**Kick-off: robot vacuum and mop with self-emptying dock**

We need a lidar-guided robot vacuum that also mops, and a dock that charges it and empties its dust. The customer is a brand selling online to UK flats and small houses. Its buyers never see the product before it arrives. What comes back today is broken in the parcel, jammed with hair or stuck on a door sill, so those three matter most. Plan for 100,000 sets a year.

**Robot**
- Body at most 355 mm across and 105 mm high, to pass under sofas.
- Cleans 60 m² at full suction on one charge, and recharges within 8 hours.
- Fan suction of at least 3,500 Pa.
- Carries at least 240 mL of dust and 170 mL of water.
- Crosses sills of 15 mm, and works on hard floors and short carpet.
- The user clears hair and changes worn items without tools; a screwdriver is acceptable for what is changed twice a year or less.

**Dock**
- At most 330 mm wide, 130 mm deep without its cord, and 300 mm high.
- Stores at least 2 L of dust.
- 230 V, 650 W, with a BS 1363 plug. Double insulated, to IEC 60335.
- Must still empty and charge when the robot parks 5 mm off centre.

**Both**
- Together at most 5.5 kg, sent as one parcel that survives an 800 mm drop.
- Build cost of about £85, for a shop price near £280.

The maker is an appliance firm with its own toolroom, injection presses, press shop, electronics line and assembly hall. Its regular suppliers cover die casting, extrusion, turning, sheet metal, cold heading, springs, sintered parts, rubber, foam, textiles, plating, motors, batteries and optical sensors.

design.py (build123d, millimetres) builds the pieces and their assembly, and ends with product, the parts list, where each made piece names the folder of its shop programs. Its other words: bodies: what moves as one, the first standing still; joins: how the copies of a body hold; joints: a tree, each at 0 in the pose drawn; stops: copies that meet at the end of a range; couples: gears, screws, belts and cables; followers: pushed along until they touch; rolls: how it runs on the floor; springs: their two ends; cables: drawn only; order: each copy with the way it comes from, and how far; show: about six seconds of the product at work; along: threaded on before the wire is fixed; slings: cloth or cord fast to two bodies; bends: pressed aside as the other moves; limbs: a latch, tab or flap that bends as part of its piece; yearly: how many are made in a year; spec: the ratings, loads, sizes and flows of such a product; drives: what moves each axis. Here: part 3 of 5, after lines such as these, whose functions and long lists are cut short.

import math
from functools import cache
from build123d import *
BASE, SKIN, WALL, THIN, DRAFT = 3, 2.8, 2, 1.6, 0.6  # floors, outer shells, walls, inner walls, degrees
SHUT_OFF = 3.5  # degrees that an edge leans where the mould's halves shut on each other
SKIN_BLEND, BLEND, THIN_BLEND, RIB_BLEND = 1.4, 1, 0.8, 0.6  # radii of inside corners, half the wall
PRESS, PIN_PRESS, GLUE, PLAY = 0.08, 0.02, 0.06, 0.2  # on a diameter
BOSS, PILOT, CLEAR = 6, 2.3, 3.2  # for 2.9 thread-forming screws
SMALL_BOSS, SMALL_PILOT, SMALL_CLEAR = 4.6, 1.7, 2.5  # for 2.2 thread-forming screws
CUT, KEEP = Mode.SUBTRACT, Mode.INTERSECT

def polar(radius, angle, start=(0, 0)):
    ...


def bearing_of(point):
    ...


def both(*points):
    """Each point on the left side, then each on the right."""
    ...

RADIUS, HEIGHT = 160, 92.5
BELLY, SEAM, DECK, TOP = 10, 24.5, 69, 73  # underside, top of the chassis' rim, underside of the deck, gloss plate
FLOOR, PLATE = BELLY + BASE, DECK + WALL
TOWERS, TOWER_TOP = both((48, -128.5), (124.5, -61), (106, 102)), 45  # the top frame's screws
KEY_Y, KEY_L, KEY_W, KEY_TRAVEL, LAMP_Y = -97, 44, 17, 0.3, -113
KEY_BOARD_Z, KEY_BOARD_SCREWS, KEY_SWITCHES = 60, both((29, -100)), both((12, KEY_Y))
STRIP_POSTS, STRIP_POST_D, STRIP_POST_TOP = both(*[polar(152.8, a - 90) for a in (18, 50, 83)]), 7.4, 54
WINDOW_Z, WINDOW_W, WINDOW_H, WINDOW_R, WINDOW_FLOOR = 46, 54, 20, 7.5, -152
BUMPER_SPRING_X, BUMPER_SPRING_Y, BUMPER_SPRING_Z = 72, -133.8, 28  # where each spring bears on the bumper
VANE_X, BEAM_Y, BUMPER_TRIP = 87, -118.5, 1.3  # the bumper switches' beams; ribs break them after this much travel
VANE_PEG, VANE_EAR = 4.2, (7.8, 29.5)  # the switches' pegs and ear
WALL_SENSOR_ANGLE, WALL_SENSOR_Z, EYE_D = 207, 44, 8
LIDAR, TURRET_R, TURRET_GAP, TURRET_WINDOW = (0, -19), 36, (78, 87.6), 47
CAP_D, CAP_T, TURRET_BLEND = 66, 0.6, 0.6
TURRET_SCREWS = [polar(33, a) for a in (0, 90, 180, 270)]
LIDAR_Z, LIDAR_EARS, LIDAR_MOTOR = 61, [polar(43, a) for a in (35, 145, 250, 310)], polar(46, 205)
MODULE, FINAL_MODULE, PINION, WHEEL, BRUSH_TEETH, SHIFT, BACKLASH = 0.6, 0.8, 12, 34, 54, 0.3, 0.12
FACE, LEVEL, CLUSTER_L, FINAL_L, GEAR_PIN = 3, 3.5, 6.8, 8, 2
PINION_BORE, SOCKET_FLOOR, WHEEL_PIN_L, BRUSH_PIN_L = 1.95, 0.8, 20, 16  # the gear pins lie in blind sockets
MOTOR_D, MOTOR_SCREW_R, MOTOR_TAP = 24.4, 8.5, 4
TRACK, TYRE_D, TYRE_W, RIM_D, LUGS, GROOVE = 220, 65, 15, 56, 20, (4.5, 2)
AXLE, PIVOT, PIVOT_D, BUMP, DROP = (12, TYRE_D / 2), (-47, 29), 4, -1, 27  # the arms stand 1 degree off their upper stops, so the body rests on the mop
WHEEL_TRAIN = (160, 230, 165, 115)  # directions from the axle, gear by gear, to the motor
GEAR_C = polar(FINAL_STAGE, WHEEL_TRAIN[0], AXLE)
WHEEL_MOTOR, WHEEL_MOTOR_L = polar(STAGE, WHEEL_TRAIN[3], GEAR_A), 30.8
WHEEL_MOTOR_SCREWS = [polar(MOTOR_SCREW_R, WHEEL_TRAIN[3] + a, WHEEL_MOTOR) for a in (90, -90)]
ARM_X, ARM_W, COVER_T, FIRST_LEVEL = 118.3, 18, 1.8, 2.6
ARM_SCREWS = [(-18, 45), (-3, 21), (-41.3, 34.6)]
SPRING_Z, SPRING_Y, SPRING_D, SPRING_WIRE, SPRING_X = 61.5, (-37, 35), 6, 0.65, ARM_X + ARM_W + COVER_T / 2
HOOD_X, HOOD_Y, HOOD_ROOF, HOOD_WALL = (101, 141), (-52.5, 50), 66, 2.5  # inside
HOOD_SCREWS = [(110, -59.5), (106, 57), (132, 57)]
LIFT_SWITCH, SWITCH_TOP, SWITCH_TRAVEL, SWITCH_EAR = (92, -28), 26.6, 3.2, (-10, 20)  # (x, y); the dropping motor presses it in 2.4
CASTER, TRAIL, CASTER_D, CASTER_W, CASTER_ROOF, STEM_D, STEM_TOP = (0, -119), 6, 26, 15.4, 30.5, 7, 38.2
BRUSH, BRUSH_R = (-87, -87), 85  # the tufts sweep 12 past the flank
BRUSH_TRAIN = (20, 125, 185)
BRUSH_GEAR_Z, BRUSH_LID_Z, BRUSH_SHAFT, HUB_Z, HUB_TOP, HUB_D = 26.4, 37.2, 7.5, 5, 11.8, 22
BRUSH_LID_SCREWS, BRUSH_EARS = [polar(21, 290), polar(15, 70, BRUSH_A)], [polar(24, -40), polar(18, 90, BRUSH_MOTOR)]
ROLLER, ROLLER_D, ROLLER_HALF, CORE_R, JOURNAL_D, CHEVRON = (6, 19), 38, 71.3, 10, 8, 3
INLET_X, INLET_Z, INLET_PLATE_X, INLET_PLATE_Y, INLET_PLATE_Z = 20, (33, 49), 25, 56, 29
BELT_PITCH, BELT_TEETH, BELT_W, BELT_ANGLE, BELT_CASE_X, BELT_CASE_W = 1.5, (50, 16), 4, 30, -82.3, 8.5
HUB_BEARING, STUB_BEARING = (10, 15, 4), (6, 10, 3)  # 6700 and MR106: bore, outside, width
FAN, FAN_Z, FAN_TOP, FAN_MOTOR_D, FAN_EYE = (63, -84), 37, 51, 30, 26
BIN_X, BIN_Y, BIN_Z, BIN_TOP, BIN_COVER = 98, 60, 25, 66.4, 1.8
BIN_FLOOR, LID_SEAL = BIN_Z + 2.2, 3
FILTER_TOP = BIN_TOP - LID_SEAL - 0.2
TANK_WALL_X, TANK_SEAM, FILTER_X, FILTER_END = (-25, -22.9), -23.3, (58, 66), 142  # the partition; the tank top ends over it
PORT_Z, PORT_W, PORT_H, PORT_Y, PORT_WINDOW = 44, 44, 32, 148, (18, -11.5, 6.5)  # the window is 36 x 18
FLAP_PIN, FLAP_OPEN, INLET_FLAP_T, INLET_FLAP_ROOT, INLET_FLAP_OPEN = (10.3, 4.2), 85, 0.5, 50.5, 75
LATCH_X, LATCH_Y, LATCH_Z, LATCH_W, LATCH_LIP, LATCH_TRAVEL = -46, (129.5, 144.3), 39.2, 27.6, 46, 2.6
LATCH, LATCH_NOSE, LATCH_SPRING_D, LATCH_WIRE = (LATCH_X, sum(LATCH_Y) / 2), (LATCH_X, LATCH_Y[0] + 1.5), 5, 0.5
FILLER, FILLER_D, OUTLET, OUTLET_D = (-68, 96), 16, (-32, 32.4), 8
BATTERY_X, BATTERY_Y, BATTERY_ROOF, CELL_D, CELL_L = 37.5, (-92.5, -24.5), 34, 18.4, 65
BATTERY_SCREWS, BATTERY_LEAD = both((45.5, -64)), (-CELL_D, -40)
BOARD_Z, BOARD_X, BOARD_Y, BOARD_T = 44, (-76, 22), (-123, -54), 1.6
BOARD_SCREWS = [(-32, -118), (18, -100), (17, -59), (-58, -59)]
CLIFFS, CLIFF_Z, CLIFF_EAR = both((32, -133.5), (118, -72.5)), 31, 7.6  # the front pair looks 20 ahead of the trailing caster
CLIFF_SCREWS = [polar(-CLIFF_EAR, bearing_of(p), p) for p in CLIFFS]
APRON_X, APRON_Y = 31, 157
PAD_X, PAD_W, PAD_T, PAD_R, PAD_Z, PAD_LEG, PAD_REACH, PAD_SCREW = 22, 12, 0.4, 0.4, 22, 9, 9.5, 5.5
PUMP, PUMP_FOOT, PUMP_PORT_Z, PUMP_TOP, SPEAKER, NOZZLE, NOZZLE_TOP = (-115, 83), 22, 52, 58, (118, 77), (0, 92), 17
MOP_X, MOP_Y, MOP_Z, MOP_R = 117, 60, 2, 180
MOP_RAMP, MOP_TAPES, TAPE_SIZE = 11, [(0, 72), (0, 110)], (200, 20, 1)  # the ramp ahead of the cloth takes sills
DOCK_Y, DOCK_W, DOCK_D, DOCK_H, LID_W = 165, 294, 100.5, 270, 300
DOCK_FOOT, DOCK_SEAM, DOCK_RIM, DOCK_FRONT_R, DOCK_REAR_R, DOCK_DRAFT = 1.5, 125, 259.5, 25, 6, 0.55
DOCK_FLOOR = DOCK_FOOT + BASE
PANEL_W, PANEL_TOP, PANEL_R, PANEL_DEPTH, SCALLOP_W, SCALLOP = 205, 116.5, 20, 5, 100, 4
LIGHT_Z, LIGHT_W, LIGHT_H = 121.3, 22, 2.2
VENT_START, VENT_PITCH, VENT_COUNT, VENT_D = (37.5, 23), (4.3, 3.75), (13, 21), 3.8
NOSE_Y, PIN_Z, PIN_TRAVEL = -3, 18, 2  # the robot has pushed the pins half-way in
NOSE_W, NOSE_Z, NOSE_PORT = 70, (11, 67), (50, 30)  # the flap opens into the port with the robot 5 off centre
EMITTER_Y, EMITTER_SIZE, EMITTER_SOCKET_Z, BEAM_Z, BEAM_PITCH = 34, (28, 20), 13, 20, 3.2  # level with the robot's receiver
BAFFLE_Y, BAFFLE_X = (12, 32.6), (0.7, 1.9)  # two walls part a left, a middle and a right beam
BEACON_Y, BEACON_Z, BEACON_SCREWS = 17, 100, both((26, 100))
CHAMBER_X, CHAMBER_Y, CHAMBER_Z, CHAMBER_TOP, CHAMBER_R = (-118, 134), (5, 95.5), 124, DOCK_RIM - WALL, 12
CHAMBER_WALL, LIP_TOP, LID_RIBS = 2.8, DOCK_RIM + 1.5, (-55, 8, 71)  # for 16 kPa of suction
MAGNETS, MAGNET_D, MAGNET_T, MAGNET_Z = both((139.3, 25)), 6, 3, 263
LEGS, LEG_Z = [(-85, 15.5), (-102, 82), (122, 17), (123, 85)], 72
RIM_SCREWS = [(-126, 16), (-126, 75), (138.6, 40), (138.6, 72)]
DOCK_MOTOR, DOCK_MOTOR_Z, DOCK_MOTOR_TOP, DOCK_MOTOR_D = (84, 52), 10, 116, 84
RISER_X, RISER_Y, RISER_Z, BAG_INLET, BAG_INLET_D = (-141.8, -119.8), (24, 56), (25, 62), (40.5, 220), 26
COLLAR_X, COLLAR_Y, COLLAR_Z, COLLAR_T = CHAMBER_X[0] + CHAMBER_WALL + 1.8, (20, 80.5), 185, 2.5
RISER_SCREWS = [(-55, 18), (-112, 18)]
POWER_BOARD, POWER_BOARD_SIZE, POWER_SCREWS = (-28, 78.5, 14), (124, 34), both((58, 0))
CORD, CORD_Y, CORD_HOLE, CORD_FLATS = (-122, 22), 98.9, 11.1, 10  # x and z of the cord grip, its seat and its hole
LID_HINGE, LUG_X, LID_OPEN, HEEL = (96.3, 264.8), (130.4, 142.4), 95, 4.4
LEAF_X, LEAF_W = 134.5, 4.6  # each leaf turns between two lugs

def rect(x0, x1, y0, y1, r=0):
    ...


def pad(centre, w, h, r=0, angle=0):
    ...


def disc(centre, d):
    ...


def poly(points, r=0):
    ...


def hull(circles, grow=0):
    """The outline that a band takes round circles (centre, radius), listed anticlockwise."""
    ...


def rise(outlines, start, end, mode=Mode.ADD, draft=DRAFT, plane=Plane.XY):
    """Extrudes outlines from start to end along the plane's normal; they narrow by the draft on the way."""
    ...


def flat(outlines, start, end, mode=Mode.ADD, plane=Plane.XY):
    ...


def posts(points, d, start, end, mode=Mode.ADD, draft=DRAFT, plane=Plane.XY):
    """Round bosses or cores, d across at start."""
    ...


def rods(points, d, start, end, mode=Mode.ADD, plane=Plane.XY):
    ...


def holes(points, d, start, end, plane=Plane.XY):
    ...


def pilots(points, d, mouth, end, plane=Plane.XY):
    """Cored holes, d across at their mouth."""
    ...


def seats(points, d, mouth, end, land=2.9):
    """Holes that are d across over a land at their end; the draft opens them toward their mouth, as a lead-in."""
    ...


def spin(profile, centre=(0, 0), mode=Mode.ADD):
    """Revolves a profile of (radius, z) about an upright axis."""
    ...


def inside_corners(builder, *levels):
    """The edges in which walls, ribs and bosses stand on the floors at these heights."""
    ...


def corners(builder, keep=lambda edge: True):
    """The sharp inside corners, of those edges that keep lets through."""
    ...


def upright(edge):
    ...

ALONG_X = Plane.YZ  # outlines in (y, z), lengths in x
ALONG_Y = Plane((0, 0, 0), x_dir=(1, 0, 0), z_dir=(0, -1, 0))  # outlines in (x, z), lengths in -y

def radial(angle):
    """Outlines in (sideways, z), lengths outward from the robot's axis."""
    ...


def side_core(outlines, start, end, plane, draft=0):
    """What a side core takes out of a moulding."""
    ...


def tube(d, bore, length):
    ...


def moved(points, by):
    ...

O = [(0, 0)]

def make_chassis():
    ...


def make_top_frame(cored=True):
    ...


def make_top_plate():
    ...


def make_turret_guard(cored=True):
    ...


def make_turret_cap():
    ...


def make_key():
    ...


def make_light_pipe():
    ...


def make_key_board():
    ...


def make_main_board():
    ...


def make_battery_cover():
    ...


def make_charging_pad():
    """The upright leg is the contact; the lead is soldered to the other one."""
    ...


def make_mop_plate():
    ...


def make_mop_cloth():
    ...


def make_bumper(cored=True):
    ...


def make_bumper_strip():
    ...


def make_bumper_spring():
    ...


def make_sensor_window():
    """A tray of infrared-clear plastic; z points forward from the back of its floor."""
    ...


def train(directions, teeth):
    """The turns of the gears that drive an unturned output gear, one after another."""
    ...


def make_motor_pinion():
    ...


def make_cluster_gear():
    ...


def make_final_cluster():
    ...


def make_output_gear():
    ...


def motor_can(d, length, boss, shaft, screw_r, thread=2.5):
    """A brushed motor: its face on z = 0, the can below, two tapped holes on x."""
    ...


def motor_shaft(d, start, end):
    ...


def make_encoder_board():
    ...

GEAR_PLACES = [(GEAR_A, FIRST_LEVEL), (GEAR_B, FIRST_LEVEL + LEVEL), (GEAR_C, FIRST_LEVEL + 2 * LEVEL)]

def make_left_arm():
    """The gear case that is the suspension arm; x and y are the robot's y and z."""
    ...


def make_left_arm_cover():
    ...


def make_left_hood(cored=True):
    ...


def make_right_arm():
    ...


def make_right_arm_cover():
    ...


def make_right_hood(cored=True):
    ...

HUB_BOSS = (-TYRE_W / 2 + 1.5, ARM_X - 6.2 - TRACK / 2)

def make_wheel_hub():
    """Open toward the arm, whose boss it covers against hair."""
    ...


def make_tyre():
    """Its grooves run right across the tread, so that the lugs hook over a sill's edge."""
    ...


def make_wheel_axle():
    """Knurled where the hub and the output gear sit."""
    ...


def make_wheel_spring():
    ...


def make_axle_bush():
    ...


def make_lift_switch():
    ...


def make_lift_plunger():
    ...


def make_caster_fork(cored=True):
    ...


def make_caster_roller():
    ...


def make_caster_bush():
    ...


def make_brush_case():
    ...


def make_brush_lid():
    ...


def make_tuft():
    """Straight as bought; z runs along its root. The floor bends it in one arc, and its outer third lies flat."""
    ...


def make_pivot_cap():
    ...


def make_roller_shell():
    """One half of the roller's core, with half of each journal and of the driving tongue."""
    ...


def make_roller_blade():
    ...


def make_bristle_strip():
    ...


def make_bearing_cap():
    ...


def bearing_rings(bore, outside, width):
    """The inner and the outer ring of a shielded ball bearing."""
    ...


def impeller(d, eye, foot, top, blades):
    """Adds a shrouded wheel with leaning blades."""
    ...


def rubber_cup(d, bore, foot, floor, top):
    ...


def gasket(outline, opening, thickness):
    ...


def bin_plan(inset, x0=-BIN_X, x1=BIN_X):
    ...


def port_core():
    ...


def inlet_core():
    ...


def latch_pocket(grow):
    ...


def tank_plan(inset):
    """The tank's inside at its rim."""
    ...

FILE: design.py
def make_bin(cored=True):
    floor, lx, (f0, f1), half = BIN_FLOOR, LATCH_X, FILTER_X, LATCH_W / 2
    pocket = bin_plan(1.8).intersect(latch_pocket(0.45)).faces()[0]
    with BuildPart(mode=Mode.PRIVATE) as ribs:
        rise([rect(x - 1, x + 1, y0, y1) for x in (f0 - 1, f1 + 1) for y0, y1 in ((BIN_Y, BIN_Y + 6), (134, 150))], floor, FILTER_TOP)  # rails of the filter
        rise(rect((f0 + f1) / 2 - 1, (f0 + f1) / 2 + 1, FILTER_END + 0.1, 150), floor, FILTER_TOP)
        rise([rect(lx + s * (half - 1.7), lx + s * (half + 1), LATCH_Y[1] - 0.05, LATCH_Y[1] + 3.4) for s in (1, -1)], floor, BIN_TOP)  # guides of the latch
        flat(bin_plan(1), floor, BIN_TOP, KEEP)
    with BuildPart() as tub:
        rise(bin_plan(0), BIN_Z, BIN_TOP)
        rise([tank_plan(0), pocket, dust_plan(1.8)], BIN_TOP, floor, CUT)
        add(ribs.part)
        fillet(inside_corners(tub, floor) + corners(tub, upright), RIB_BLEND)
        posts([LATCH], 3.8, floor, LATCH_Z - LATCH_TRAVEL)  # stands in the spring, and stops the latch
        sill = LATCH_LIP - LATCH_TRAVEL
        window = poly([(lx - half + 1.6, sill), (lx + half - 1.6, sill), (lx + half - 1.3, DECK), (lx - half + 1.3, DECK)])
        flat(window, -LATCH_Y[1], -RADIUS, CUT, ALONG_Y)  # 24 x 23, for a thumb or a finger
        if cored:
            add([port_core(), inlet_core()], mode=CUT)
    return tub.part


def plug_tab(length, width):
    """From the filler toward the partition."""
    return rect(0, FILLER_D / 2 + length, -width / 2, width / 2, 3)


def make_tank_top():
    top, at_filler = BIN_TOP + BIN_COVER, Location(FILLER)
    with BuildPart() as cover:
        rise(tank_plan(-0.03), BIN_TOP, BIN_TOP - 2.4)  # shear joint: this tongue melts into the tank's wall all round
        flat(tank_plan(1.2), BIN_TOP, BIN_TOP - 2.4, CUT)
        flat(bin_plan(0.45, x1=TANK_SEAM + 0.35), BIN_TOP, top)
        rise([disc(FILLER, FILLER_D + 10), plug_tab(24, 22).moved(at_filler)], BIN_TOP, BIN_TOP - 2.8)
        holes([FILLER], FILLER_D + 6.4, BIN_TOP + PLAY, top)
        flat(plug_tab(22, 18).moved(at_filler), BIN_TOP + PLAY, top, CUT)
        flat(plug_tab(22, 18).cut(disc((0, 0), FILLER_D + 6.4)).moved(at_filler), BIN_TOP - 1.3, top, CUT)  # a fingertip gets under the plug's tab
        holes([FILLER], FILLER_D, BIN_Z, top)
        flat(pad(LATCH_NOSE, 12.4, 3), BIN_TOP, top, CUT)
    return cover.part


def make_fill_plug():
    r = FILLER_D / 2
    with BuildPart() as plug:
        spin([(0, 1.6), (r + 3, 1.6), (r + 3, 0), (r + 0.3, 0), (r + 0.3, -2.8), (r + 0.7, -3.2), (r - 0.5, -4.8), (r - 1.6, -4.8), (r - 1.8, 0), (0, 0)])
        flat(plug_tab(13, 10), 0, 1.6)  # to peel it out by
        holes([(3, 0)], 0.6, 0, 1.6)  # lets air into the tank
    return plug.part


def dust_plan(inset):
    return bin_plan(inset, TANK_WALL_X[1] - 1.8)


def make_bin_lid():
    x, top = sum(FILTER_X) / 2, BIN_TOP + BIN_COVER
    with BuildPart() as lid:
        flat(dust_plan(0.85 + LID_SEAL), BIN_TOP, BIN_TOP - LID_SEAL)  # lip inside the seal
        flat(dust_plan(2.2 + LID_SEAL), BIN_TOP, BIN_TOP - LID_SEAL, CUT)
        rise(dust_plan(0.9 + LID_SEAL).intersect(rect(x - 0.7, x + 0.7, 0, 200)).faces()[0], BIN_TOP, FILTER_TOP)  # bears on the filter
        flat([bin_plan(0.45, x0=TANK_SEAM - 0.35), rect(32, 58, BIN_Y - 4, BIN_Y + 3, 2)], BIN_TOP, top)  # with a tab to peel it off by
    return lid.part


def make_bin_seal():
    """Squeezed by a third between the lid's lip and the bin's wall, it also holds the lid on."""
    return gasket(dust_plan(0.8), dust_plan(0.85 + LID_SEAL), LID_SEAL)


def make_filter():
    (x0, x1), y0, y1, z0 = FILTER_X, BIN_Y + 2.3, FILTER_END, BIN_FLOOR
    with BuildPart() as cassette:
        flat(rect(y0, y1, z0, FILTER_TOP), x0, x1, plane=ALONG_X)
        fillet(cassette.edges(), THIN_BLEND)
        flat(rect(y0 + 2, y1 - 2, z0 + 2, FILTER_TOP - 2), x0, x1, CUT, ALONG_X)
        pitch = (y1 - y0 - 5.6) / 24
        pleats = [(x0 + 1 if k % 2 else x1 - 1, y0 + 2.8 + k * pitch) for k in range(25)]
        flat(poly([(x1 - 1, y0 + 1), *moved(pleats, (-0.4, 0)), (x1 - 1, y1 - 1), (x1 - 0.2, y1 - 1), *moved(pleats[::-1], (0.4, 0)), (x1 - 0.2, y0 + 1)]), z0 + 1, FILTER_TOP - 1)
    return cassette.part


def make_latch():
    """An open bucket: a fingertip hooks behind its lip, presses it down and draws the bin out."""
    (y0, y1), half, floor, nose = LATCH_Y, LATCH_W / 2, LATCH_Z + 1.8, DECK + 1.8
    with BuildPart() as latch:
        rise(rect(-half, half, y0, y1), LATCH_Z, nose)
        rise(rect(-half + 1.6, half - 1.6, y0 + 2.7, y1 - 1.7, 1.4), nose, floor, CUT)
        fillet(inside_corners(latch, floor), THIN_BLEND)
        flat(poly([(-half + 1.9, LATCH_LIP), (half - 1.9, LATCH_LIP), (half - 1.6, nose), (-half + 1.6, nose)]), -y1 + 3, -y1 - 1, CUT, ALONG_Y)
        flat(rect(-half, half, y0 - 1, y1).cut(rect(-6, 6, y0 - 1, y0 + 3)), BIN_TOP, nose, CUT)  # leaves the nose that catches in the deck
        flat(poly([(y0, DECK - 0.5), (y0 + 2.2, nose + 0.01), (y0, nose + 0.01)]), -7, 7, CUT, ALONG_X)  # the deck presses it down on the way in
    return latch.part


def make_inlet_flap():
    """Its top strip is bonded inside the bin; suction lifts the rest, which falls shut again and keeps the dust in."""
    return gasket(rect(-INLET_X - 1.8, INLET_X + 1.8, INLET_Z[0] - 2, INLET_FLAP_ROOT + 6, 1.5), None, INLET_FLAP_T)


def make_latch_spring():
    return tube(LATCH_SPRING_D, LATCH_SPRING_D - 2 * LATCH_WIRE, LATCH_Z - BIN_FLOOR)


def flap_core(d):
    return side_core(disc(FLAP_PIN, d), PORT_W / 2 + 25, -PORT_W / 2 - 1, ALONG_X)


def make_port_frame(cored=True):
    """z points to the dock."""
    half, foot, top = PORT_WINDOW
    with BuildPart() as frame:
        rise(pad((0, 0), PORT_W, PORT_H, 4), 10, 0)
        rise(pad((0, 0), PORT_W - 3.4, PORT_H - 3.4, 1.2), 10, THIN, CUT)
        flat(rect(-half, half, foot, top, 1.5), 0, THIN, CUT)
        if cored:
            add(flap_core(2 - PIN_PRESS), mode=CUT)
    return frame.part


FLAP_STOP = polar(2.9, FLAP_OPEN - math.degrees(math.asin((FLAP_PIN[1] - THIN - 0.5) / 2.9)), FLAP_PIN)


def flap_lug():
    return hull([(FLAP_PIN, 2.3), (FLAP_STOP, 0.5)])


def make_flap(cored=True):
    (half, foot, top), (y, z) = PORT_WINDOW, FLAP_PIN
    with BuildPart() as flap:
        flat(rect(-half - 1.5, half + 1.5, foot - 1.5, top + 1.4, 1.5), THIN, 3)
        for s in (1, -1):
            flat(flap_lug(), s * 17, s * 20.05, plane=ALONG_X)
            flat(poly([(y - 5.3, 2.9), (y - 5.3, 2), (y, 2), (y - 1, z + 1.9)]), s * 17, s * 20.05, plane=ALONG_X)
        if cored:
            add(flap_core(2 + PLAY), mode=CUT)
    return flap.part


FLAP_SPRING_TIPS = [(-3, FLAP_PIN[0] - 8.3, 3.05), (3, PORT_H / 2 - 1.85, 8.5)]


def make_flap_spring():
    y, z = FLAP_PIN
    with BuildPart() as spring:
        rods([FLAP_PIN], 3.6, -3.2, 3.2, plane=ALONG_X)
        for start, tip in zip(((-3, y, z + 1.55), (3, y + 1.55, z)), FLAP_SPRING_TIPS):
            run = Vector(tip) - Vector(start)
            add(Solid.make_cylinder(0.18, run.length, Plane(start, z_dir=run)))
        holes([FLAP_PIN], 2.8, -4, 4, ALONG_X)
    return spring.part


def make_valve_grommet():
    """z = 0 is the outside of the tank's wall, which squeezes it against the valve."""
    r = OUTLET_D / 2
    with BuildPart() as grommet:
        spin([(2.3, -4.2), (r - 0.3, -4.2), (r + 0.8, -2.1), (r + 0.1, -2.1), (r + 0.1, 0), (r + 1.2, 0), (r + 1.2, 1.2), (2.3, 1.2)])
    return grommet.part


def make_tank_valve():
    with BuildPart() as valve:
        spin([(1, -8), (2.1, -8), (3, -4.2), (2.6, -4.2), (2.6, 1.2), (4.4, 1.2), (4.4, 2.2), (2, 2.2), (2, 8), (1.6, 9), (1, 9)])
    return valve.part


def make_hose_socket():
    """One narrow bead seals on the tank valve's stem, so that the bin draws out lightly."""
    bore = [(1.65, 12), (1.65, 8.5), (1.1, 8), (1.1, 7), (2.1, 6.5), (2.1, 3.6), (1.8, 3.1), (1.8, 2.5), (2.1, 2), (2.1, 0.6)]
    with BuildPart() as socket:
        spin([(2.7, 0), (5, 0), (5, 2.1), (4.1, 2.1), (4.1, 8), (2.8, 9), (2.8, 12), *bore])
    return socket.part


# ---------------------------------------------------------------- bought units on the chassis

def blades(centre):
    """Plus, thermistor and minus."""
    return [pad(p, 0.6, 3.6) for p in moved([(-3, 0), (0, 0), (3, 0)], centre)]


def make_battery():
    with BuildPart() as pack:
        rods([((k - 1.5) * CELL_D, CELL_D / 2 + 0.25) for k in range(4)], CELL_D + 0.5, -CELL_L / 2 - 0.5, CELL_L / 2 + 0.5, plane=ALONG_Y)
        flat(pad((0, 0), 3 * CELL_D, CELL_L), 1.5, CELL_D - 1)  # sleeve over the cells and their protection board
        flat(blades((BATTERY_LEAD[0], BATTERY_LEAD[1] - sum(BATTERY_Y) / 2)), CELL_D - 1, CELL_D + 3)
    return pack.part


def make_battery_socket():
    """The pack's blades go into it, so that the pack is changed from below; z = 0 is the roof of the bay."""
    half = [(5.5, -0.6), (5.5, 0), (3.9, 0), (3.9, WALL), (4.5, WALL), (3.5, WALL + 2.5)]
    with BuildPart() as socket:
        flat(poly(half + [(-y, z) for y, z in half[::-1]]), -5.8, 5.8, plane=ALONG_X)
        flat(blades((0, 0)), -1, 3, CUT)
    return socket.part


def make_cliff_sensor():
    with BuildPart() as sensor:
        rise(pad((0, 0), 13.9, 7.9, 0.6), CLIFF_Z + 2, SEAM + 0.2)
        flat(hull([((0, 2), 2.6), ((0, CLIFF_EAR), 2.6)]), CLIFF_Z, CLIFF_Z + 2)
        holes([(0, CLIFF_EAR)], SMALL_CLEAR, CLIFF_Z, CLIFF_Z + 2)
        flat(pad((0, 0), 10.6, 4.6, 1), SEAM + 0.2, 21)
        holes(both((2.8, 0)), 3, 21, 22)
        flat(pad((0, 0), 8, 4), CLIFF_Z + 2, 36)
    return sensor.part


def make_bumper_switch():
    """Its beam runs along x."""
    y, z = VANE_EAR[0], VANE_EAR[1] - SEAM
    with BuildPart() as switch:
        flat(rect(-6, 6, -2, 4.8), 0, z + 2)
        flat(hull([((0, 4), 2.6), ((0, y), 2.6)]), z, z + 2)
        flat(rect(-2.6, 2.6, -3, 3.2), 0, z + 2, CUT)
        holes([(0, y)], SMALL_CLEAR, z, z + 2)
        rods(both((VANE_PEG, 0)), 1.6 - PLAY, -1.7, 0)
    return switch.part


def lead_socket(back):
    """Adds a keyed three-pin socket on a sensor's back."""
    flat(pad((0, 0), 7, 4.4), back, back - 2.4)
    flat([pad((0, 0), 5.6, 3), pad((0, 1.5), 2, 2)], back - 2.4, back - 0.4, CUT)


def make_front_sensor():
    with BuildPart() as sensor:
        flat(pad((0, 0), 40, 13, 2), -3.6, 0)
        holes([(x, 0) for x in (-14, 0, 14)], 5, -1, 0)
        lead_socket(-3.6)
    return sensor.part


def make_infrared_eye():
    with BuildPart() as eye:
        rods(O, EYE_D - GLUE, -2.2, 0)
        flat(pad((0, 0), 11, 11, 1), -4.6, -2.2)
        lead_socket(-4.6)
    return eye.part


def make_dock_receiver():
    """Two eyes lie deep on either side of a fin, so that it tells left from right."""
    with BuildPart() as receiver:
        flat(rect(-9, 9, -11, 0), 0, 11)
        flat([pad(p, 7, 7) for p in both((4, BEAM_Z - FLOOR))], 0, 7, CUT, ALONG_Y)
        rods(both((3, BEAM_Z - FLOOR)), 4, 7, 5.5, plane=ALONG_Y)
    return receiver.part


def make_pump():
    with BuildPart() as pump:
        rise(pad((0, 0), 21.4, 15.4, 1.6), 45, PUMP_FOOT)
        rods(O, 15, 45, PUMP_TOP)
        rods(both((3.5, PUMP_PORT_Z)), 2.6, 0, 11, plane=ALONG_Y)
    return pump.part


def make_hose_elbow():
    with BuildPart() as elbow:
        belly = BELLY - NOZZLE_TOP
        spin([(0, 0), (1.18, 0), (1.18, belly), (1.55, belly), (1, belly - 2), (0, belly - 2)])
        flat(pad((0, 0), 4, 4), 0, 4.4)
        rods([(0, 2.4)], 2.6, 0, 7, plane=ALONG_Y)
        holes(O, 1.2, belly - 2, 3)
        holes([(0, 2.4)], 1.1, 0, 7, ALONG_Y)
    return elbow.part


def make_speaker():
    with BuildPart() as speaker:
        spin([(0, -2.6), (7, -2.6), (12, 0), (14, 0), (14, 2.4), (12.5, 2.4), (4, 0.8), (0, 1.4)])
    return speaker.part


def make_key_switch():
    with BuildPart() as switch:
        flat(pad((0, 0), 6, 6), 0, 3.6)
        holes(O, 3.6, 2.5, 3.6)
    return switch.part


# ---------------------------------------------------------------- dock

def dock_plan(inset, rear=None):
    with BuildSketch(mode=Mode.PRIVATE) as outline:
        add(rect(-DOCK_W / 2 + inset, DOCK_W / 2 - inset, inset, DOCK_D - (inset if rear is None else rear)))
        fillet(outline.vertices().group_by(Axis.Y)[0], DOCK_FRONT_R - inset)
        fillet(outline.vertices().group_by(Axis.Y)[-1], DOCK_REAR_R - (inset if rear is None else rear))
    return outline.face()


def panel_outline(inset, foot=DOCK_FOOT):
    with BuildSketch(mode=Mode.PRIVATE) as outline:
        add(rect(-PANEL_W / 2 + inset, PANEL_W / 2 - inset, foot + inset, PANEL_TOP - inset))
        fillet(outline.vertices().group_by(Axis.Y)[-1], PANEL_R - inset)
    return outline.face()


def panel_core():
    return side_core([panel_outline(0, 0), pad((0, LIGHT_Z), LIGHT_W, LIGHT_H, 1)], 25, -PANEL_DEPTH - WALL, ALONG_Y)

def vent_core():
    (y, z), (dy, dz), (columns, rows) = VENT_START, VENT_PITCH, VENT_COUNT
    vents = [disc((y + i * dy, z + k * dz), VENT_D) for i in range(columns) for k in range(rows) if (i + k) % 2 == 0]
    return side_core(vents, DOCK_W / 2 + 25, DOCK_W / 2 - 5, ALONG_X)


def cord_core():
    with BuildPart(mode=Mode.PRIVATE) as core:
        rods([CORD], CORD_HOLE, -CORD_Y, -DOCK_D + 5, plane=ALONG_Y)
        flat(pad(CORD, 20, CORD_FLATS), 0, -DOCK_D, KEEP, ALONG_Y)
        rods([CORD], 15, -DOCK_D - 25, -CORD_Y, plane=ALONG_Y)  # thins the wall to what the grip takes
    return core.part


def make_dock_base(cored=True):
    floor, board_screws, ear = DOCK_FLOOR, moved(POWER_SCREWS, POWER_BOARD), RISER_Z[0] + 1
    with BuildPart() as shell:
        rise(dock_plan(0), DOCK_SEAM, DOCK_FOOT, draft=DOCK_DRAFT)
        flat(dock_plan(1.2), DOCK_SEAM, DOCK_SEAM + 2.4)  # lip inside the upper shell
        rise(dock_plan(SKIN), DOCK_SEAM + 2.4, floor, CUT, DOCK_DRAFT)
        rise(rect(37.6, 41, 14, DOCK_D - 1.6), floor, 110, draft=DOCK_DRAFT)  # motor bay
        rise(rect(-DOCK_W / 2 + 1.6, 40, 57.4, 59.8), floor, 60, draft=DOCK_DRAFT)  # mains bay
        fillet(inside_corners(shell, floor) + corners(shell, upright), SKIN_BLEND)
        rise(rect(-BAFFLE_X[1] - 0.1, BAFFLE_X[1] + 0.1, *BAFFLE_Y), floor, RISER_Z[0] - 0.5)
        rise(rect(-BAFFLE_X[0], BAFFLE_X[0], 0, EMITTER_Y), RISER_Z[0], BEAM_Z - 4, CUT)
        rise([pad(p, 4.4, 5.4) for p in both((EMITTER_SIZE[0] / 2, EMITTER_Y + BOARD_T / 2))], floor, floor + 12)  # grooves for the emitter board
        rise(pad((0, EMITTER_Y + BOARD_T / 2), EMITTER_SIZE[0] + 0.5, BOARD_T + 0.35), floor + 12, floor, CUT)
        posts(LEGS, 12.4, floor, LEG_Z)
        posts(board_screws + RISER_SCREWS, BOSS + 0.2, floor, POWER_BOARD[2])
        posts(RISER_SCREWS, BOSS, POWER_BOARD[2], ear)
        posts([DOCK_MOTOR], 36, floor, 23.8)  # holds the lower mount, and catches the motor in a drop
        posts([DOCK_MOTOR], 32.08, 23.8, floor, CUT)
        fillet([e for e in inside_corners(shell, floor) if e.is_closed], BLEND)
        posts(LEGS, 8.4, DOCK_FOOT, LEG_Z - WALL, CUT)
        holes(LEGS, CLEAR, LEG_Z - 3, LEG_Z)
        pilots(board_screws, PILOT, POWER_BOARD[2], floor)
        pilots(RISER_SCREWS, PILOT, ear, ear - 9)
        flat(poly([(66, 111), (66.3, 100), (72, 100), (72.3, 111)]), 36, 42, CUT, ALONG_X)  # for the motor's leads
        if cored:
            add([panel_core(), vent_core(), cord_core()], mode=CUT)
    return shell.part


def scallop(grow):
    """The hollow that follows the robot's back."""
    r = (SCALLOP_W ** 2 / 4 + SCALLOP ** 2) / (2 * SCALLOP)
    with BuildPart(mode=Mode.PRIVATE) as hollow:
        rise(rect(-70, 70, DOCK_FLOOR + 4.7 - grow, PANEL_TOP - 4.6 + grow), -PANEL_DEPTH + (-1 if grow else 0.05), -14, draft=3)
        flat(disc((0, r - PANEL_DEPTH - SCALLOP), 2 * (r + grow)), 0, -PANEL_TOP, KEEP, ALONG_Y)
    return hollow.part


def nose_port(grow, z=0):
    return pad((0, z), NOSE_PORT[0] + 2 * grow, NOSE_PORT[1] + 2 * grow, 2 + grow)


def make_dock_panel():
    """Infrared-clear; y is the height and z points to the robot."""
    with BuildPart() as panel:
        rise(panel_outline(0.08), -1, -PANEL_DEPTH - WALL)
        add(scallop(WALL))
        rise(panel_outline(0.9), -1, -PANEL_DEPTH, CUT, 40)
        fillet(inside_corners(panel, -PANEL_DEPTH), BLEND)
        add(scallop(0), mode=CUT)
        rise(rect(-NOSE_W / 2, NOSE_W / 2, *NOSE_Z, 5), -PANEL_DEPTH - SCALLOP - 0.13, -NOSE_Y)  # nose with the port and the pins
        fillet(corners(panel, lambda e: abs(e.center().X) < NOSE_W and e.bounding_box().size.X <= NOSE_W and e.center().Z > -9.05), BLEND)
        rise(rect(-NOSE_W / 2 + 2.2, NOSE_W / 2 - 2.2, NOSE_Z[0] + 2.2, NOSE_Z[1] - 2.2, 3), -14, -NOSE_Y - WALL, CUT)
        fillet(inside_corners(panel, -NOSE_Y - WALL), BLEND)
        posts(BEACON_SCREWS, SMALL_BOSS + 0.2, -PANEL_DEPTH - SCALLOP, -BEACON_Y)
        posts(both((PAD_X, PIN_Z)), 10.4, -NOSE_Y - WALL, -4.5)
        holes(BEACON_SCREWS, SMALL_PILOT, -BEACON_Y, -10.5)
        flat(nose_port(0, PORT_Z), -3, 3, CUT)
        pilots(both((PAD_X, PIN_Z)), 6, -NOSE_Y, -4.5)
    return panel.part


def make_light_bar():
    """x is its width and z its thickness; it reaches back to its lamp."""
    with BuildPart() as bar:
        flat(pad((0, 0), LIGHT_W - GLUE, LIGHT_H - GLUE, 1), 0, -BEACON_Y + 1.5, plane=ALONG_Y)
    return bar.part


def make_port_seal():
    """Soft foam, hollowed to the robot's back; z points to the robot."""
    with BuildPart() as seal:
        rise(nose_port(5.3), 0, 9, draft=1)
        rise(nose_port(0.15), 9, 0, CUT, 1)
        flat(disc((0, DOCK_Y + NOSE_Y), 2 * (RADIUS - 1.6)), -30, 30, CUT, ALONG_Y)
    return seal.part


def make_nose_seal():
    return gasket(nose_port(3.1), nose_port(0), 3)


def chamber_plan(inset):
    (x0, x1), (y0, y1) = CHAMBER_X, CHAMBER_Y
    return rect(x0 + inset, x1 - inset, y0 + inset, y1 - inset, CHAMBER_R - inset)


def hinge_core(side):
    return side_core(disc(LID_HINGE, 2 - PIN_PRESS), side * (DOCK_W / 2 + 25), side * (LUG_X[0] - 1), ALONG_X)


def make_dock_shell(cored=True):
    (y, z), lugs = LID_HINGE, [(LUG_X[0], LEAF_X - 0.25), (LEAF_X + LEAF_W + 0.25, LUG_X[1])]
    with BuildPart() as shell:
        rise(dock_plan(0), DOCK_SEAM + 0.3, DOCK_RIM, draft=DOCK_DRAFT)
        rise(dock_plan(0), DOCK_SEAM + 0.3, DOCK_SEAM, draft=45)
        rise(dock_plan(SKIN), DOCK_SEAM, CHAMBER_TOP, CUT, DOCK_DRAFT)
        fillet(inside_corners(shell, CHAMBER_TOP), THIN_BLEND)
        flat(dock_plan(1.15), DOCK_SEAM, DOCK_SEAM + 2.6, CUT)
        flat(chamber_plan(-0.2), CHAMBER_TOP, DOCK_H, CUT)
        posts(MAGNETS, MAGNET_D + 2.4, DOCK_RIM, MAGNET_Z)
        seats(MAGNETS, MAGNET_D + GLUE, MAGNET_Z, MAGNET_Z - MAGNET_T - 0.15)
        rise([rect(s * x0, s * x1, y - 2.7, y + 2.6) for s in (1, -1) for x0, x1 in lugs], DOCK_RIM, z + 2.6)
        fillet(shell.edges().group_by(Axis.Z)[-1].filter_by(Axis.X), 2.4)
        flat([rect(s * (LEAF_X - 1), s * (LEAF_X + LEAF_W + 1), y - 2.6, y) for s in (1, -1)], DOCK_RIM, z - 2.9)  # the hinge leaves' heels strike these
        holes(RIM_SCREWS, CLEAR, CHAMBER_TOP, DOCK_RIM)
        if cored:
            add([hinge_core(1), hinge_core(-1)], mode=CUT)
    return shell.part


def make_dock_lid():
    foot, lip, flare = DOCK_RIM + 0.5, DOCK_H - 0.8, (DOCK_W - LID_W) / 2
    rows = [(foot, 1.3, 1.35), (foot + 3, 1.1, 1.3), (foot + 6, 0, 1.25), (foot + 8, flare + 1.3, 1.2), (lip, flare, 1.15)]
    roof, (y0, y1) = DOCK_H - WALL, CHAMBER_Y
    with BuildPart(mode=Mode.PRIVATE) as land:  # carries the seal
        rise(chamber_plan(0.9), roof, LIP_TOP + 2)
        rise(chamber_plan(CHAMBER_WALL + 0.1), LIP_TOP + 2, roof, CUT)
    with BuildPart() as lid:
        loft([dock_plan(inset, rear).moved(Location((0, 0, z))) for z, inset, rear in rows])
        rise(dock_plan(*rows[-1][1:]), lip, DOCK_H, draft=25)
        rise(dock_plan(2.8, 2.9), foot, DOCK_H - WALL, CUT)
        flat(poly([(DOCK_D - 3.3, foot - 0.01), (DOCK_D, foot - 0.01), (DOCK_D, foot + 2.7), (DOCK_D - 3.2, foot + 2.7)]), -200, 200, CUT, ALONG_X)
        rise([rect(s * (LUG_X[0] - 0.6), s * (LUG_X[1] + 0.6), 90, 110) for s in (1, -1)], foot - 1, DOCK_H - WALL, CUT)  # room for the hinges
        add(land.part)
        rise([rect(x - 0.75, x + 0.75, y0 + 2, y1 - 2) for x in LID_RIBS], roof, LIP_TOP + 2)
        fillet(inside_corners(lid, roof), THIN_BLEND)
        props = [rect(x - 0.69, x + 0.69, y0 + CHAMBER_WALL + 0.5, y1 - CHAMBER_WALL - 0.4) for x in LID_RIBS]
        rise(props, LIP_TOP + 2, CHAMBER_TOP - 0.3)  # hold the chamber's walls apart under suction
        posts(MAGNETS, MAGNET_D + 2.4, roof, MAGNET_Z)
        seats(MAGNETS, MAGNET_D + GLUE, MAGNET_Z, MAGNET_Z + MAGNET_T + 0.15)
    return lid.part


def make_hinge_leaf():
    (y, z), top = LID_HINGE, DOCK_H - WALL
    with BuildPart() as leaf:
        heel = [polar(HEEL, LID_OPEN - a, LID_HINGE) for a in (90, 63)]
        posts([LID_HINGE], 5.4, 0, LEAF_W)
        rise(poly([(y + 2.2, top), (y - 36, top), (y - 36, top - 2), (y - 1, top - 5.5), (y, z), *heel]), 0, LEAF_W)
        holes([LID_HINGE], 2 + PLAY, 0, LEAF_W)
    return leaf.part


def make_lid_seal():
    return gasket(chamber_plan(-0.1), chamber_plan(CHAMBER_WALL + 0.3), 3)


BAG_SENSOR = (72, 240)


def chamber_core():
    return side_core([disc(BAG_INLET, BAG_INLET_D), disc(BAG_SENSOR, EYE_D)], CHAMBER_X[0] - 40, CHAMBER_X[0] + 4.5, ALONG_X)


def make_bag_chamber(cored=True):
    floor, x0, (mx, my) = CHAMBER_Z + WALL, CHAMBER_X[0], DOCK_MOTOR
    with BuildPart() as tub:
        rise(chamber_plan(0), CHAMBER_TOP, CHAMBER_Z, draft=DOCK_DRAFT)
        flat([rect(x - math.copysign(9, x), x + math.copysign(3.4, x), y - 5, y + 5, 2) for x, y in RIM_SCREWS], CHAMBER_TOP - WALL, CHAMBER_TOP)
        rise(chamber_plan(0), CHAMBER_TOP, DOCK_RIM)
        rise(chamber_plan(CHAMBER_WALL - 1.2), DOCK_RIM, LIP_TOP)  # the lid's seal lands on this lip
        rise(chamber_plan(CHAMBER_WALL), LIP_TOP, floor, CUT, DOCK_DRAFT)
        fillet(inside_corners(tub, floor), SKIN_BLEND)
        posts(RIM_SCREWS, BOSS, CHAMBER_TOP - WALL, CHAMBER_TOP - 10)
        posts(LEGS, 8.6, CHAMBER_Z, LEG_Z)
        rise([rect(x0 + 20, 44, y - 0.6, y + 0.6) for y in (30, 50, 70)], floor, floor + 4)  # keep the bag off the floor
        spin([(22.6, CHAMBER_Z), (24, CHAMBER_Z), (23.9, CHAMBER_Z - 5.5), (22.7, CHAMBER_Z - 5.5)], DOCK_MOTOR)
        catches = [135, 225, *[bearing_of((x - mx, y - my)) for x, y in LEGS[2:]]]  # two of the ribs lean on legs
        rise([pad(polar(48.9, a, DOCK_MOTOR), 11, 2.4, 0, a) for a in catches], CHAMBER_Z, 106)  # catch the motor's rim in a drop
        posts(LEGS, 5.4, floor, LEG_Z + 11, CUT)
        holes(LEGS, PILOT, LEG_Z, LEG_Z + 9)
        holes(RIM_SCREWS, PILOT, CHAMBER_TOP - 8.5, CHAMBER_TOP)
        flat([pad((mx + u, my), 4.4, 2 * math.sqrt(21 ** 2 - (abs(u) + 2) ** 2), 2) for u in (-15, -9, -3, 3, 9, 15)], CHAMBER_Z, floor, CUT)
        if cored:
            add(chamber_core(), mode=CUT)
    return tub.part


def collar_rebate():
    (y0, y1), foot = COLLAR_Y, COLLAR_Z - CHAMBER_TOP
    return side_core(rect(y0 - 0.5, y1 + 0.5, foot - 0.2, 25, 1), 0, COLLAR_T + 1.5, Plane.XY, SHUT_OFF)


def make_bag_holder():
    """A rebated frame on the chamber's wall, into which the bag's collar slides; y is the height below the chamber's rim."""
    (y0, y1), foot = COLLAR_Y, COLLAR_Z - CHAMBER_TOP
    with BuildPart() as holder:
        rise(rect(y0 - 2.3, y1 + 2.3, foot - 2, -2, 3), 0, 5.8)
        add(collar_rebate(), mode=CUT)
        flat(rect(y0 + 3.5, y1 - 3.5, foot + 8, 5, 4), 0, 5.8, CUT)
    return holder.part


def riser_plan(inset):
    (x0, x1), (z0, z1), top = RISER_X, RISER_Z, BAG_INLET[1] + 18
    return poly([(29 - inset, z0 + inset), (29 - inset, z1 - inset), (x1 - inset, z1 - inset), (x1 - inset, top - inset), (x0 + inset, top - inset),
                 (x0 + inset, z0 + 18 + inset / 2), (x0 + 18 + inset / 2, z0 + inset)], 3 - min(inset, 2))


def riser_core():
    return side_core([disc((x, -y), CLEAR) for x, y in RISER_SCREWS], -5, -RISER_Z[0] - 4, ALONG_Y)


def make_dust_duct(cored=True):
    """y is the height and z points to the robot."""
    (y0, y1), nose, (_, z), ear = RISER_Y, -NOSE_Y - WALL - 2, BAG_INLET, RISER_Z[0] + 1
    with BuildPart() as duct:
        rise(riser_plan(0), -y0, -y1 + THIN)
        rise(riser_plan(1.7), -y1 + THIN, -y0 - THIN, CUT)
        fillet(inside_corners(duct, -y0 - THIN), THIN_BLEND)
        rise(nose_port(2.4, PORT_Z), -y0, nose)
        rise(nose_port(0.5, PORT_Z), nose, -y0 - THIN, CUT)
        rise([rect(x - 5, x + 5, ear - 0.06, ear + 2.26) for x, _ in RISER_SCREWS], -y0, -y0 + 10.5)
        rise(rect(RISER_X[1] - 4, RISER_X[1] + 2, z - 13, z + 13), -y1, -y0 - 3.4, CUT)  # to the bag
        if cored:
            add(riser_core(), mode=CUT)
    return duct.part


def make_dust_duct_cover():
    y = -RISER_Y[1] + THIN
    with BuildPart() as cover:
        flat(riser_plan(0.3), y, y - THIN)
        flat(riser_plan(1.8), y, y + 0.8)
        flat(riser_plan(3), y, y + 0.8, CUT)
    return cover.part


def make_bag_seal():
    return gasket(pad((0, 0), 32, 34, 3), pad((0, 0), 26, 26, 6), 3)


def make_collar_seal():
    return gasket(disc((0, 0), BAG_INLET_D + 8), disc((0, 0), BAG_INLET_D), 2)


def make_motor_filter():
    return gasket(pad((0, 0), 66, 62, 6), None, 4)


def make_dock_foot():
    return gasket(disc((0, 0), 14), None, DOCK_FOOT)


def make_bag():
    x0, foot, top = COLLAR_X + COLLAR_T + 3.5, CHAMBER_Z + WALL + 4, CHAMBER_TOP - 0.5
    with BuildPart() as bag:
        flat(rect(x0, CHAMBER_X[1] - 4.2, CHAMBER_Y[0] + 4.2, CHAMBER_Y[1] - 4.2, 10), foot, top)
        rods([BAG_INLET], BAG_INLET_D + 4, x0 - 3.6, x0 + 1, plane=ALONG_X)
        flat(rect(x0 + 0.6, CHAMBER_X[1] - 4.8, CHAMBER_Y[0] + 4.8, CHAMBER_Y[1] - 4.8, 9.4), foot + 0.6, top - 0.6, CUT)
        holes([BAG_INLET], BAG_INLET_D, x0 - 5, x0 + 2, ALONG_X)
    return bag.part


def make_bag_collar():
    with BuildPart() as collar:
        flat(rect(*COLLAR_Y, COLLAR_Z + 0.1, CHAMBER_TOP - 1, 4), 0, COLLAR_T, plane=ALONG_X)
        holes([BAG_INLET], BAG_INLET_D, 0, COLLAR_T, ALONG_X)
    return collar.part


def make_dock_motor():
    r, top = DOCK_MOTOR_D / 2, DOCK_MOTOR_TOP
    with BuildPart() as motor:
        spin([(4.05, DOCK_MOTOR_Z), (11, DOCK_MOTOR_Z), (11, 24), (26, 28), (28, 40), (28, 82), (r, 84), (r, top - 4), (r - 4, top), (16, top), (16, top - 1),
              (r - 4.5, top - 1), (r - 1, top - 4.5), (r - 1, 92), (4.05, 92), (4.05, 84), (18, 82), (18, 30), (4.05, 26)])
        holes([polar(35, a) for a in range(0, 360, 30)], 9, 80, 93)  # the air leaves the diffuser here
        rods([(0, 34)], 10, 20, 36, plane=ALONG_Y)  # brush holders
        rods([(0, 34)], 10, -20, -36, plane=ALONG_Y)
    return motor.part


def make_dock_rotor():
    with BuildPart() as rotor:
        impeller(76, 30, 98, DOCK_MOTOR_TOP - 6, 9)
        spin([(0, DOCK_MOTOR_Z + 1), (4, DOCK_MOTOR_Z + 1), (4, 31), (10, 31), (10, 42), (17, 46), (17, 76), (4, 80), (4, 102), (0, 102)])
    return rotor.part


def make_lower_mount():
    return rubber_cup(32.6, 21.5, DOCK_FLOOR, DOCK_MOTOR_Z, 20)


def make_upper_mount():
    return gasket(disc((0, 0), 72.4), disc((0, 0), 48), 12)


def make_power_board():
    with BuildPart() as board:
        flat(pad((0, 0), *POWER_BOARD_SIZE, 2), 0, BOARD_T)
        holes(POWER_SCREWS, CLEAR, 0, BOARD_T)
    return board.part


def make_beacon_board():
    with BuildPart() as board:
        flat([pad((0, 0), 62, 24, 2), rect(-5, 5, 0, LIGHT_Z - BEACON_Z + 2.2, 1)], 0, BOARD_T)  # the tongue carries the light bar's lamp
        holes(moved(BEACON_SCREWS, (0, -BEACON_Z)), SMALL_CLEAR, 0, BOARD_T)
    return board.part


def make_emitter_board():
    """It stands in two grooves of the dock's floor, under the dust duct; y is the height."""
    width, height = EMITTER_SIZE
    with BuildPart() as board:
        flat(rect(-width / 2, width / 2, DOCK_FLOOR, DOCK_FLOOR + height, 1), 0, BOARD_T)
    return board.part


def make_pin_barrel():
    with BuildPart() as barrel:
        spin([(0, -13), (1, -13), (1, -10), (2.9, -10), (2.9, -6), (2.96, -6), (3.03, 0), (4, 0), (4, 1), (2.03, 1), (2.03, -8), (0, -8)])
    return barrel.part


def make_cord_grip():
    with BuildPart() as grip:
        r = CORD_HOLE / 2
        spin([(3, -9), (r - 0.9, -9), (r + 0.5, -2.5), (r - 0.1, -2.5), (r - 0.1, 0), (3, 0)])
        flat(pad((0, 0), 20, CORD_FLATS - 0.2), -9, 0, KEEP)
        spin([(3, 0), (7.05, 0), (7.05, 5.2), (6.25, 6), (3, 6)])
        flat(pad((0, 0), 20, CORD_FLATS + 2.4), -9, 6, KEEP)
    return grip.part


def make_mains_plug():
    """To BS 1363: pins 22.2 apart, the earth pin 22.2 from them."""
    with BuildPart() as plug:
        flat(poly([(-24, -20), (24, -20), (24, 6), (12, 26), (-12, 26), (-24, 6)], 6), 0, 20)
        flat([pad(p, 6.35, 4) for p in both((11.1, -8))], 20, 37.7)
        flat(pad((0, 14.2), 4, 8), 20, 42.7)
    return plug.part


# ---------------------------------------------------------------- standard parts and places

@cache
def screw(d, length):
    """A pan-head screw: thread-forming, or M2 and M2.5 with a flat end."""
    head, high, point = {2: (4, 1.6, 0.24), 2.2: (4.2, 1.83, 1.76), 2.5: (5, 2.1, 0.3), 2.9: (5.5, 2.41, 2.32)}[d]
    tip = d / 2 - point if d in (2, 2.5) else d / 10
    with BuildPart() as part:
        spin([(0, -length), (tip, -length), (d / 2, point - length), (d / 2, 0), (head / 2, 0), (head / 2, 0.58 * high), (head / 3, high), (0, high)])
        flat([pad((0, 0), head / 2, 0.6), pad((0, 0), 0.6, head / 2)], high / 3, high, CUT)
    return part.part


@cache
def pin(d, length, edge=None):
    with BuildPart() as part:
        rods(O, d, 0, length)
        chamfer(part.edges().filter_by(GeomType.CIRCLE), edge or d / 10)
    return part.part


def at(point, z=0, turn=0):
    return Location((*point, z), (0, 0, turn))


def upward(point, z, turn=0):
    """Turned over: a screw goes in from below."""
    return at(point, z, turn) * Rot(180, 0, 0)


def across(side, x, point=(0, 0), turn=0):
    """On an axis through (y, z), with the piece's z toward that side."""
    return Plane((side * x, *point), x_dir=(0, *polar(1, turn)), z_dir=(side, 0, 0)).location


def forward(x, y, z):
    return Plane((x, y, z), x_dir=(1, 0, 0), z_dir=(0, -1, 0)).location


def rearward(x, y, z):
    return Plane((x, y, z), x_dir=(-1, 0, 0), z_dir=(0, 1, 0)).location


SIDES = (1, -1)
CLUSTER_TURNS = train(WHEEL_TRAIN, [WHEEL] * 4)  # gears C, B, A and the motor's pinion
BRUSH_TURNS = train(BRUSH_TRAIN, [BRUSH_TEETH, WHEEL, WHEEL])
AT_BRUSH, AT_LIDAR, AT_CASTER, AT_FAN, DOCK = at(BRUSH), at(LIDAR), at(CASTER), at(FAN), at((0, DOCK_Y))
AT_PORT, AT_WINDOW = rearward(0, PORT_Y, PORT_Z), forward(0, WINDOW_FLOOR + 1.4, WINDOW_Z)
AT_ROLLER, AT_BELT, UPRIGHT = Location((0, *ROLLER)), across(1, BELT_CASE_X), DOCK * ALONG_Y.location
BELT_X, LIDAR_TURN, PIN_TIP = BELT_CASE_X - 5.4, bearing_of(LIDAR_MOTOR) + 90, APRON_Y + PAD_T
AT_WALL = DOCK * Pos(CHAMBER_X[0] + CHAMBER_WALL + 0.04, 0, CHAMBER_TOP) * Rot(0, -DOCK_DRAFT, 0)  # inside the chamber, at its inlet
AT_INLET = Pos(0, BIN_Y + 1.8, BIN_TOP) * Rot(DRAFT, 0, 0) * rearward(0, 0, -BIN_TOP)  # inside the bin's front wall
PLUG = (-60, DOCK_Y + 160)

if __name__ == "__main__":
    big, small, machine, long = screw(2.9, 9.5), screw(2.2, 6.5), screw(2.5, 5), screw(2.2, 16)
    cluster_gear, final_cluster, pinion, output_gear = make_cluster_gear(), make_final_cluster(), make_motor_pinion(), make_output_gear()
    wheel_motor, wheel_shaft = motor_can(MOTOR_D, WHEEL_MOTOR_L, 6.4, 2, MOTOR_SCREW_R), motor_shaft(2, -WHEEL_MOTOR_L - 5.5, 6.4)
    encoder, magnet, hub, tyre, axle, bush = make_encoder_board(), tube(13, 2 - PIN_PRESS, 3), make_wheel_hub(), make_tyre(), make_wheel_axle(), make_axle_bush()
    wheel_spring, bumper_spring = make_wheel_spring(), make_bumper_spring()
    lift_switch, plunger, cliff, slot_switch, clip = make_lift_switch(), make_lift_plunger(), make_cliff_sensor(), make_bumper_switch(), make_charging_pad()
    shell, blade, bristles, cap, pivot_cap = make_roller_shell(), make_roller_blade(), make_bristle_strip(), make_bearing_cap(), make_pivot_cap()
    tuft, eye, key_switch, stem = make_tuft(), make_infrared_eye(), make_key_switch(), tube(3.5, 0, 1.4)
    leaf, foot, barrel, contact = make_hinge_leaf(), make_dock_foot(), make_pin_barrel(), tube(4, 0, DOCK_Y + NOSE_Y + 5 - PIN_TIP)
    tape, lid_magnet = gasket(pad((0, 0), *TAPE_SIZE[:2], 3), None, TAPE_SIZE[2]), pin(MAGNET_D, MAGNET_T, 0.15)
    hub_rings, stub_rings = bearing_rings(*HUB_BEARING), bearing_rings(*STUB_BEARING)
    assembly = Compound(children=[
        Location() * make_chassis(),  # Chassis-1
        Location() * make_top_frame(),  # Top frame-1
        Location() * make_top_plate(),  # Top plate-1
        *[upward(p, TOWER_TOP - WALL) * big for p in TOWERS],  # Top screw
        AT_LIDAR * make_turret_guard(),  # Turret guard-1
        at(LIDAR, HEIGHT - CAP_T) * make_turret_cap(),  # Turret cap-1
        *[AT_LIDAR * upward(p, DECK) * small for p in TURRET_SCREWS],  # Turret screw
        Location() * make_key(),  # Key-1
        at((0, LAMP_Y)) * make_light_pipe(),  # Light pipe-1
        at((0, KEY_BOARD_SCREWS[0][1]), KEY_BOARD_Z) * make_key_board(),  # Key board-1
        *[at(p, KEY_BOARD_Z + BOARD_T) * key_switch for p in KEY_SWITCHES],  # Key switch
        *[at(p, KEY_BOARD_Z + BOARD_T + 2.9) * stem for p in KEY_SWITCHES],  # Key switch stem
        *[upward(p, KEY_BOARD_Z) * small for p in KEY_BOARD_SCREWS],  # Key board screw
        at((0, 0), BOARD_Z) * make_main_board(),  # Main board-1
        *[at(p, BOARD_Z + BOARD_T) * big for p in BOARD_SCREWS],  # Main board screw
        at((0, sum(BATTERY_Y) / 2), FLOOR + 2) * make_battery(),  # Battery-1
        at(BATTERY_LEAD, BATTERY_ROOF) * make_battery_socket(),  # Battery socket-1
        Location() * make_battery_cover(),  # Battery cover-1
        *[upward(p, FLOOR + 0.5) * big for p in BATTERY_SCREWS],  # Battery screw
        *[at(p, PAD_Z) * clip for p in both((PAD_X, APRON_Y))],  # Charging pad
        *[at(p, PAD_Z + PAD_T) * small for p in both((PAD_X, APRON_Y - PAD_SCREW))],  # Pad screw
        at((0, APRON_Y - WALL), FLOOR) * make_dock_receiver(),  # Dock receiver-1
        *[at(p, 0, bearing_of(p) + 90) * cliff for p in CLIFFS],  # Cliff sensor
        *[at(p, CLIFF_Z + 2) * small for p in CLIFF_SCREWS],  # Cliff screw
        *[at(p, SEAM) * slot_switch for p in both((VANE_X, BEAM_Y))],  # Bumper switch
        *[at(p, VANE_EAR[1] + 2) * small for p in both((VANE_X, BEAM_Y + VANE_EAR[0]))],  # Bumper switch screw
        at(PUMP) * make_pump(),  # Pump-1
        at(NOZZLE, NOZZLE_TOP, -45) * make_hose_elbow(),  # Hose elbow-1
        at(SPEAKER, 27) * make_speaker(),  # Speaker-1
        forward(OUTLET[0], BIN_Y - 2.6, OUTLET[1]) * make_hose_socket(),  # Hose socket-1
        Location() * make_mop_plate(),  # Mop plate-1
        *[at(p, MOP_Z) * tape for p in MOP_TAPES],  # Hook tape
        Location() * make_mop_cloth(),  # Mop cloth-1
        # bumper
        Location() * make_bumper(),  # Bumper-1
        Location() * make_bumper_strip(),  # Bumper strip-1
        *[upward(p, STRIP_POST_TOP - THIN) * small for p in STRIP_POSTS],  # Strip screw
        AT_WINDOW * make_sensor_window(),  # Sensor window-1
        AT_WINDOW * make_front_sensor(),  # Front sensor-1
        radial(WALL_SENSOR_ANGLE).location * Pos(0, WALL_SENSOR_Z, RADIUS - 1) * eye,  # Infrared eye-1
        *[rearward(x, y, BUMPER_SPRING_Z) * bumper_spring for x, y in both((BUMPER_SPRING_X, BUMPER_SPRING_Y))],  # Bumper spring
        # wheel modules
        Location() * make_left_hood(),  # Left hood-1
        Location() * make_right_hood(),  # Right hood-1
        *[at(p, SEAM + WALL) * big for p in both(*HOOD_SCREWS)],  # Hood screw
        across(1, ARM_X) * make_left_arm(),  # Left arm-1
        across(1, -ARM_X) * make_right_arm(),  # Right arm-1
        across(1, ARM_X) * make_left_arm_cover(),  # Left arm cover-1
        across(1, -ARM_X) * make_right_arm_cover(),  # Right arm cover-1
        *[across(s, ARM_X + ARM_W + COVER_T, p) * small for s in SIDES for p in ARM_SCREWS],  # Arm screw
        *[across(s, HOOD_X[0] - HOOD_WALL, PIVOT) * pin(PIVOT_D, 45) for s in SIDES],  # Pivot pin
        *[rearward(s * SPRING_X, SPRING_Y[0], SPRING_Z) * wheel_spring for s in SIDES],  # Wheel spring
        *[across(s, ARM_X, WHEEL_MOTOR, WHEEL_TRAIN[3] + 90) * wheel_motor for s in SIDES],  # Wheel motor
        *[across(s, ARM_X, WHEEL_MOTOR) * wheel_shaft for s in SIDES],  # Wheel motor shaft
        *[across(s, ARM_X, WHEEL_MOTOR, WHEEL_TRAIN[3] + 90) * encoder for s in SIDES],  # Encoder board
        *[across(s, ARM_X - WHEEL_MOTOR_L - 5.2, WHEEL_MOTOR) * magnet for s in SIDES],  # Encoder magnet
        *[across(s, ARM_X + WALL, p) * machine for s in SIDES for p in WHEEL_MOTOR_SCREWS],  # Wheel motor screw
        *[across(s, ARM_X + FIRST_LEVEL - 0.2, WHEEL_MOTOR, CLUSTER_TURNS[3]) * pinion for s in SIDES],  # Motor pinion
        *[across(s, ARM_X + z, p, t) * cluster_gear for s in SIDES for (p, z), t in zip(GEAR_PLACES[:2], CLUSTER_TURNS[2:0:-1])],  # Cluster gear
        *[across(s, ARM_X + GEAR_PLACES[2][1], GEAR_C, CLUSTER_TURNS[0]) * final_cluster for s in SIDES],  # Final cluster
        *[across(s, ARM_X, AXLE) * output_gear for s in SIDES],  # Output gear
        *[across(s, ARM_X + SOCKET_FLOOR, p) * pin(GEAR_PIN, WHEEL_PIN_L) for s in SIDES for p, _ in GEAR_PLACES],  # Gear pin
        *[across(s, ARM_X, AXLE) * bush for s in SIDES],  # Axle bush
        *[across(s, TRACK / 2 + HUB_BOSS[0], AXLE) * axle for s in SIDES],  # Wheel axle
        *[across(s, TRACK / 2, AXLE) * hub for s in SIDES],  # Wheel hub
        *[across(s, TRACK / 2, AXLE) * tyre for s in SIDES],  # Tyre
        *[at(p) * lift_switch for p in both(LIFT_SWITCH)],  # Lift switch
        *[at(p) * plunger for p in both(LIFT_SWITCH)],  # Lift plunger
        *[at((x, y + SWITCH_EAR[0]), SWITCH_EAR[1] + 1.6) * small for x, y in both(LIFT_SWITCH)],  # Lift switch screw
        # caster
        AT_CASTER * make_caster_bush(),  # Caster bush-1
        AT_CASTER * make_caster_fork(),  # Caster fork-1
        AT_CASTER * across(1, 0, (-TRAIL, CASTER_D / 2)) * make_caster_roller(),  # Caster roller-1
        AT_CASTER * across(1, -11, (-TRAIL, CASTER_D / 2)) * pin(3, 22),  # Caster pin-1
        at(CASTER, STEM_TOP) * tube(12, CLEAR, 0.8),  # Caster washer-1
        at(CASTER, STEM_TOP + 0.8) * big,  # Caster screw-1
        # side brush
        AT_BRUSH * make_brush_case(),  # Brush case-1
        AT_BRUSH * make_brush_lid(),  # Brush lid-1
        *[AT_BRUSH * at(p, BRUSH_LID_Z + WALL) * small for p in BRUSH_LID_SCREWS],  # Brush lid screw
        *[AT_BRUSH * at(p, SEAM + WALL) * big for p in BRUSH_EARS],  # Brush case screw
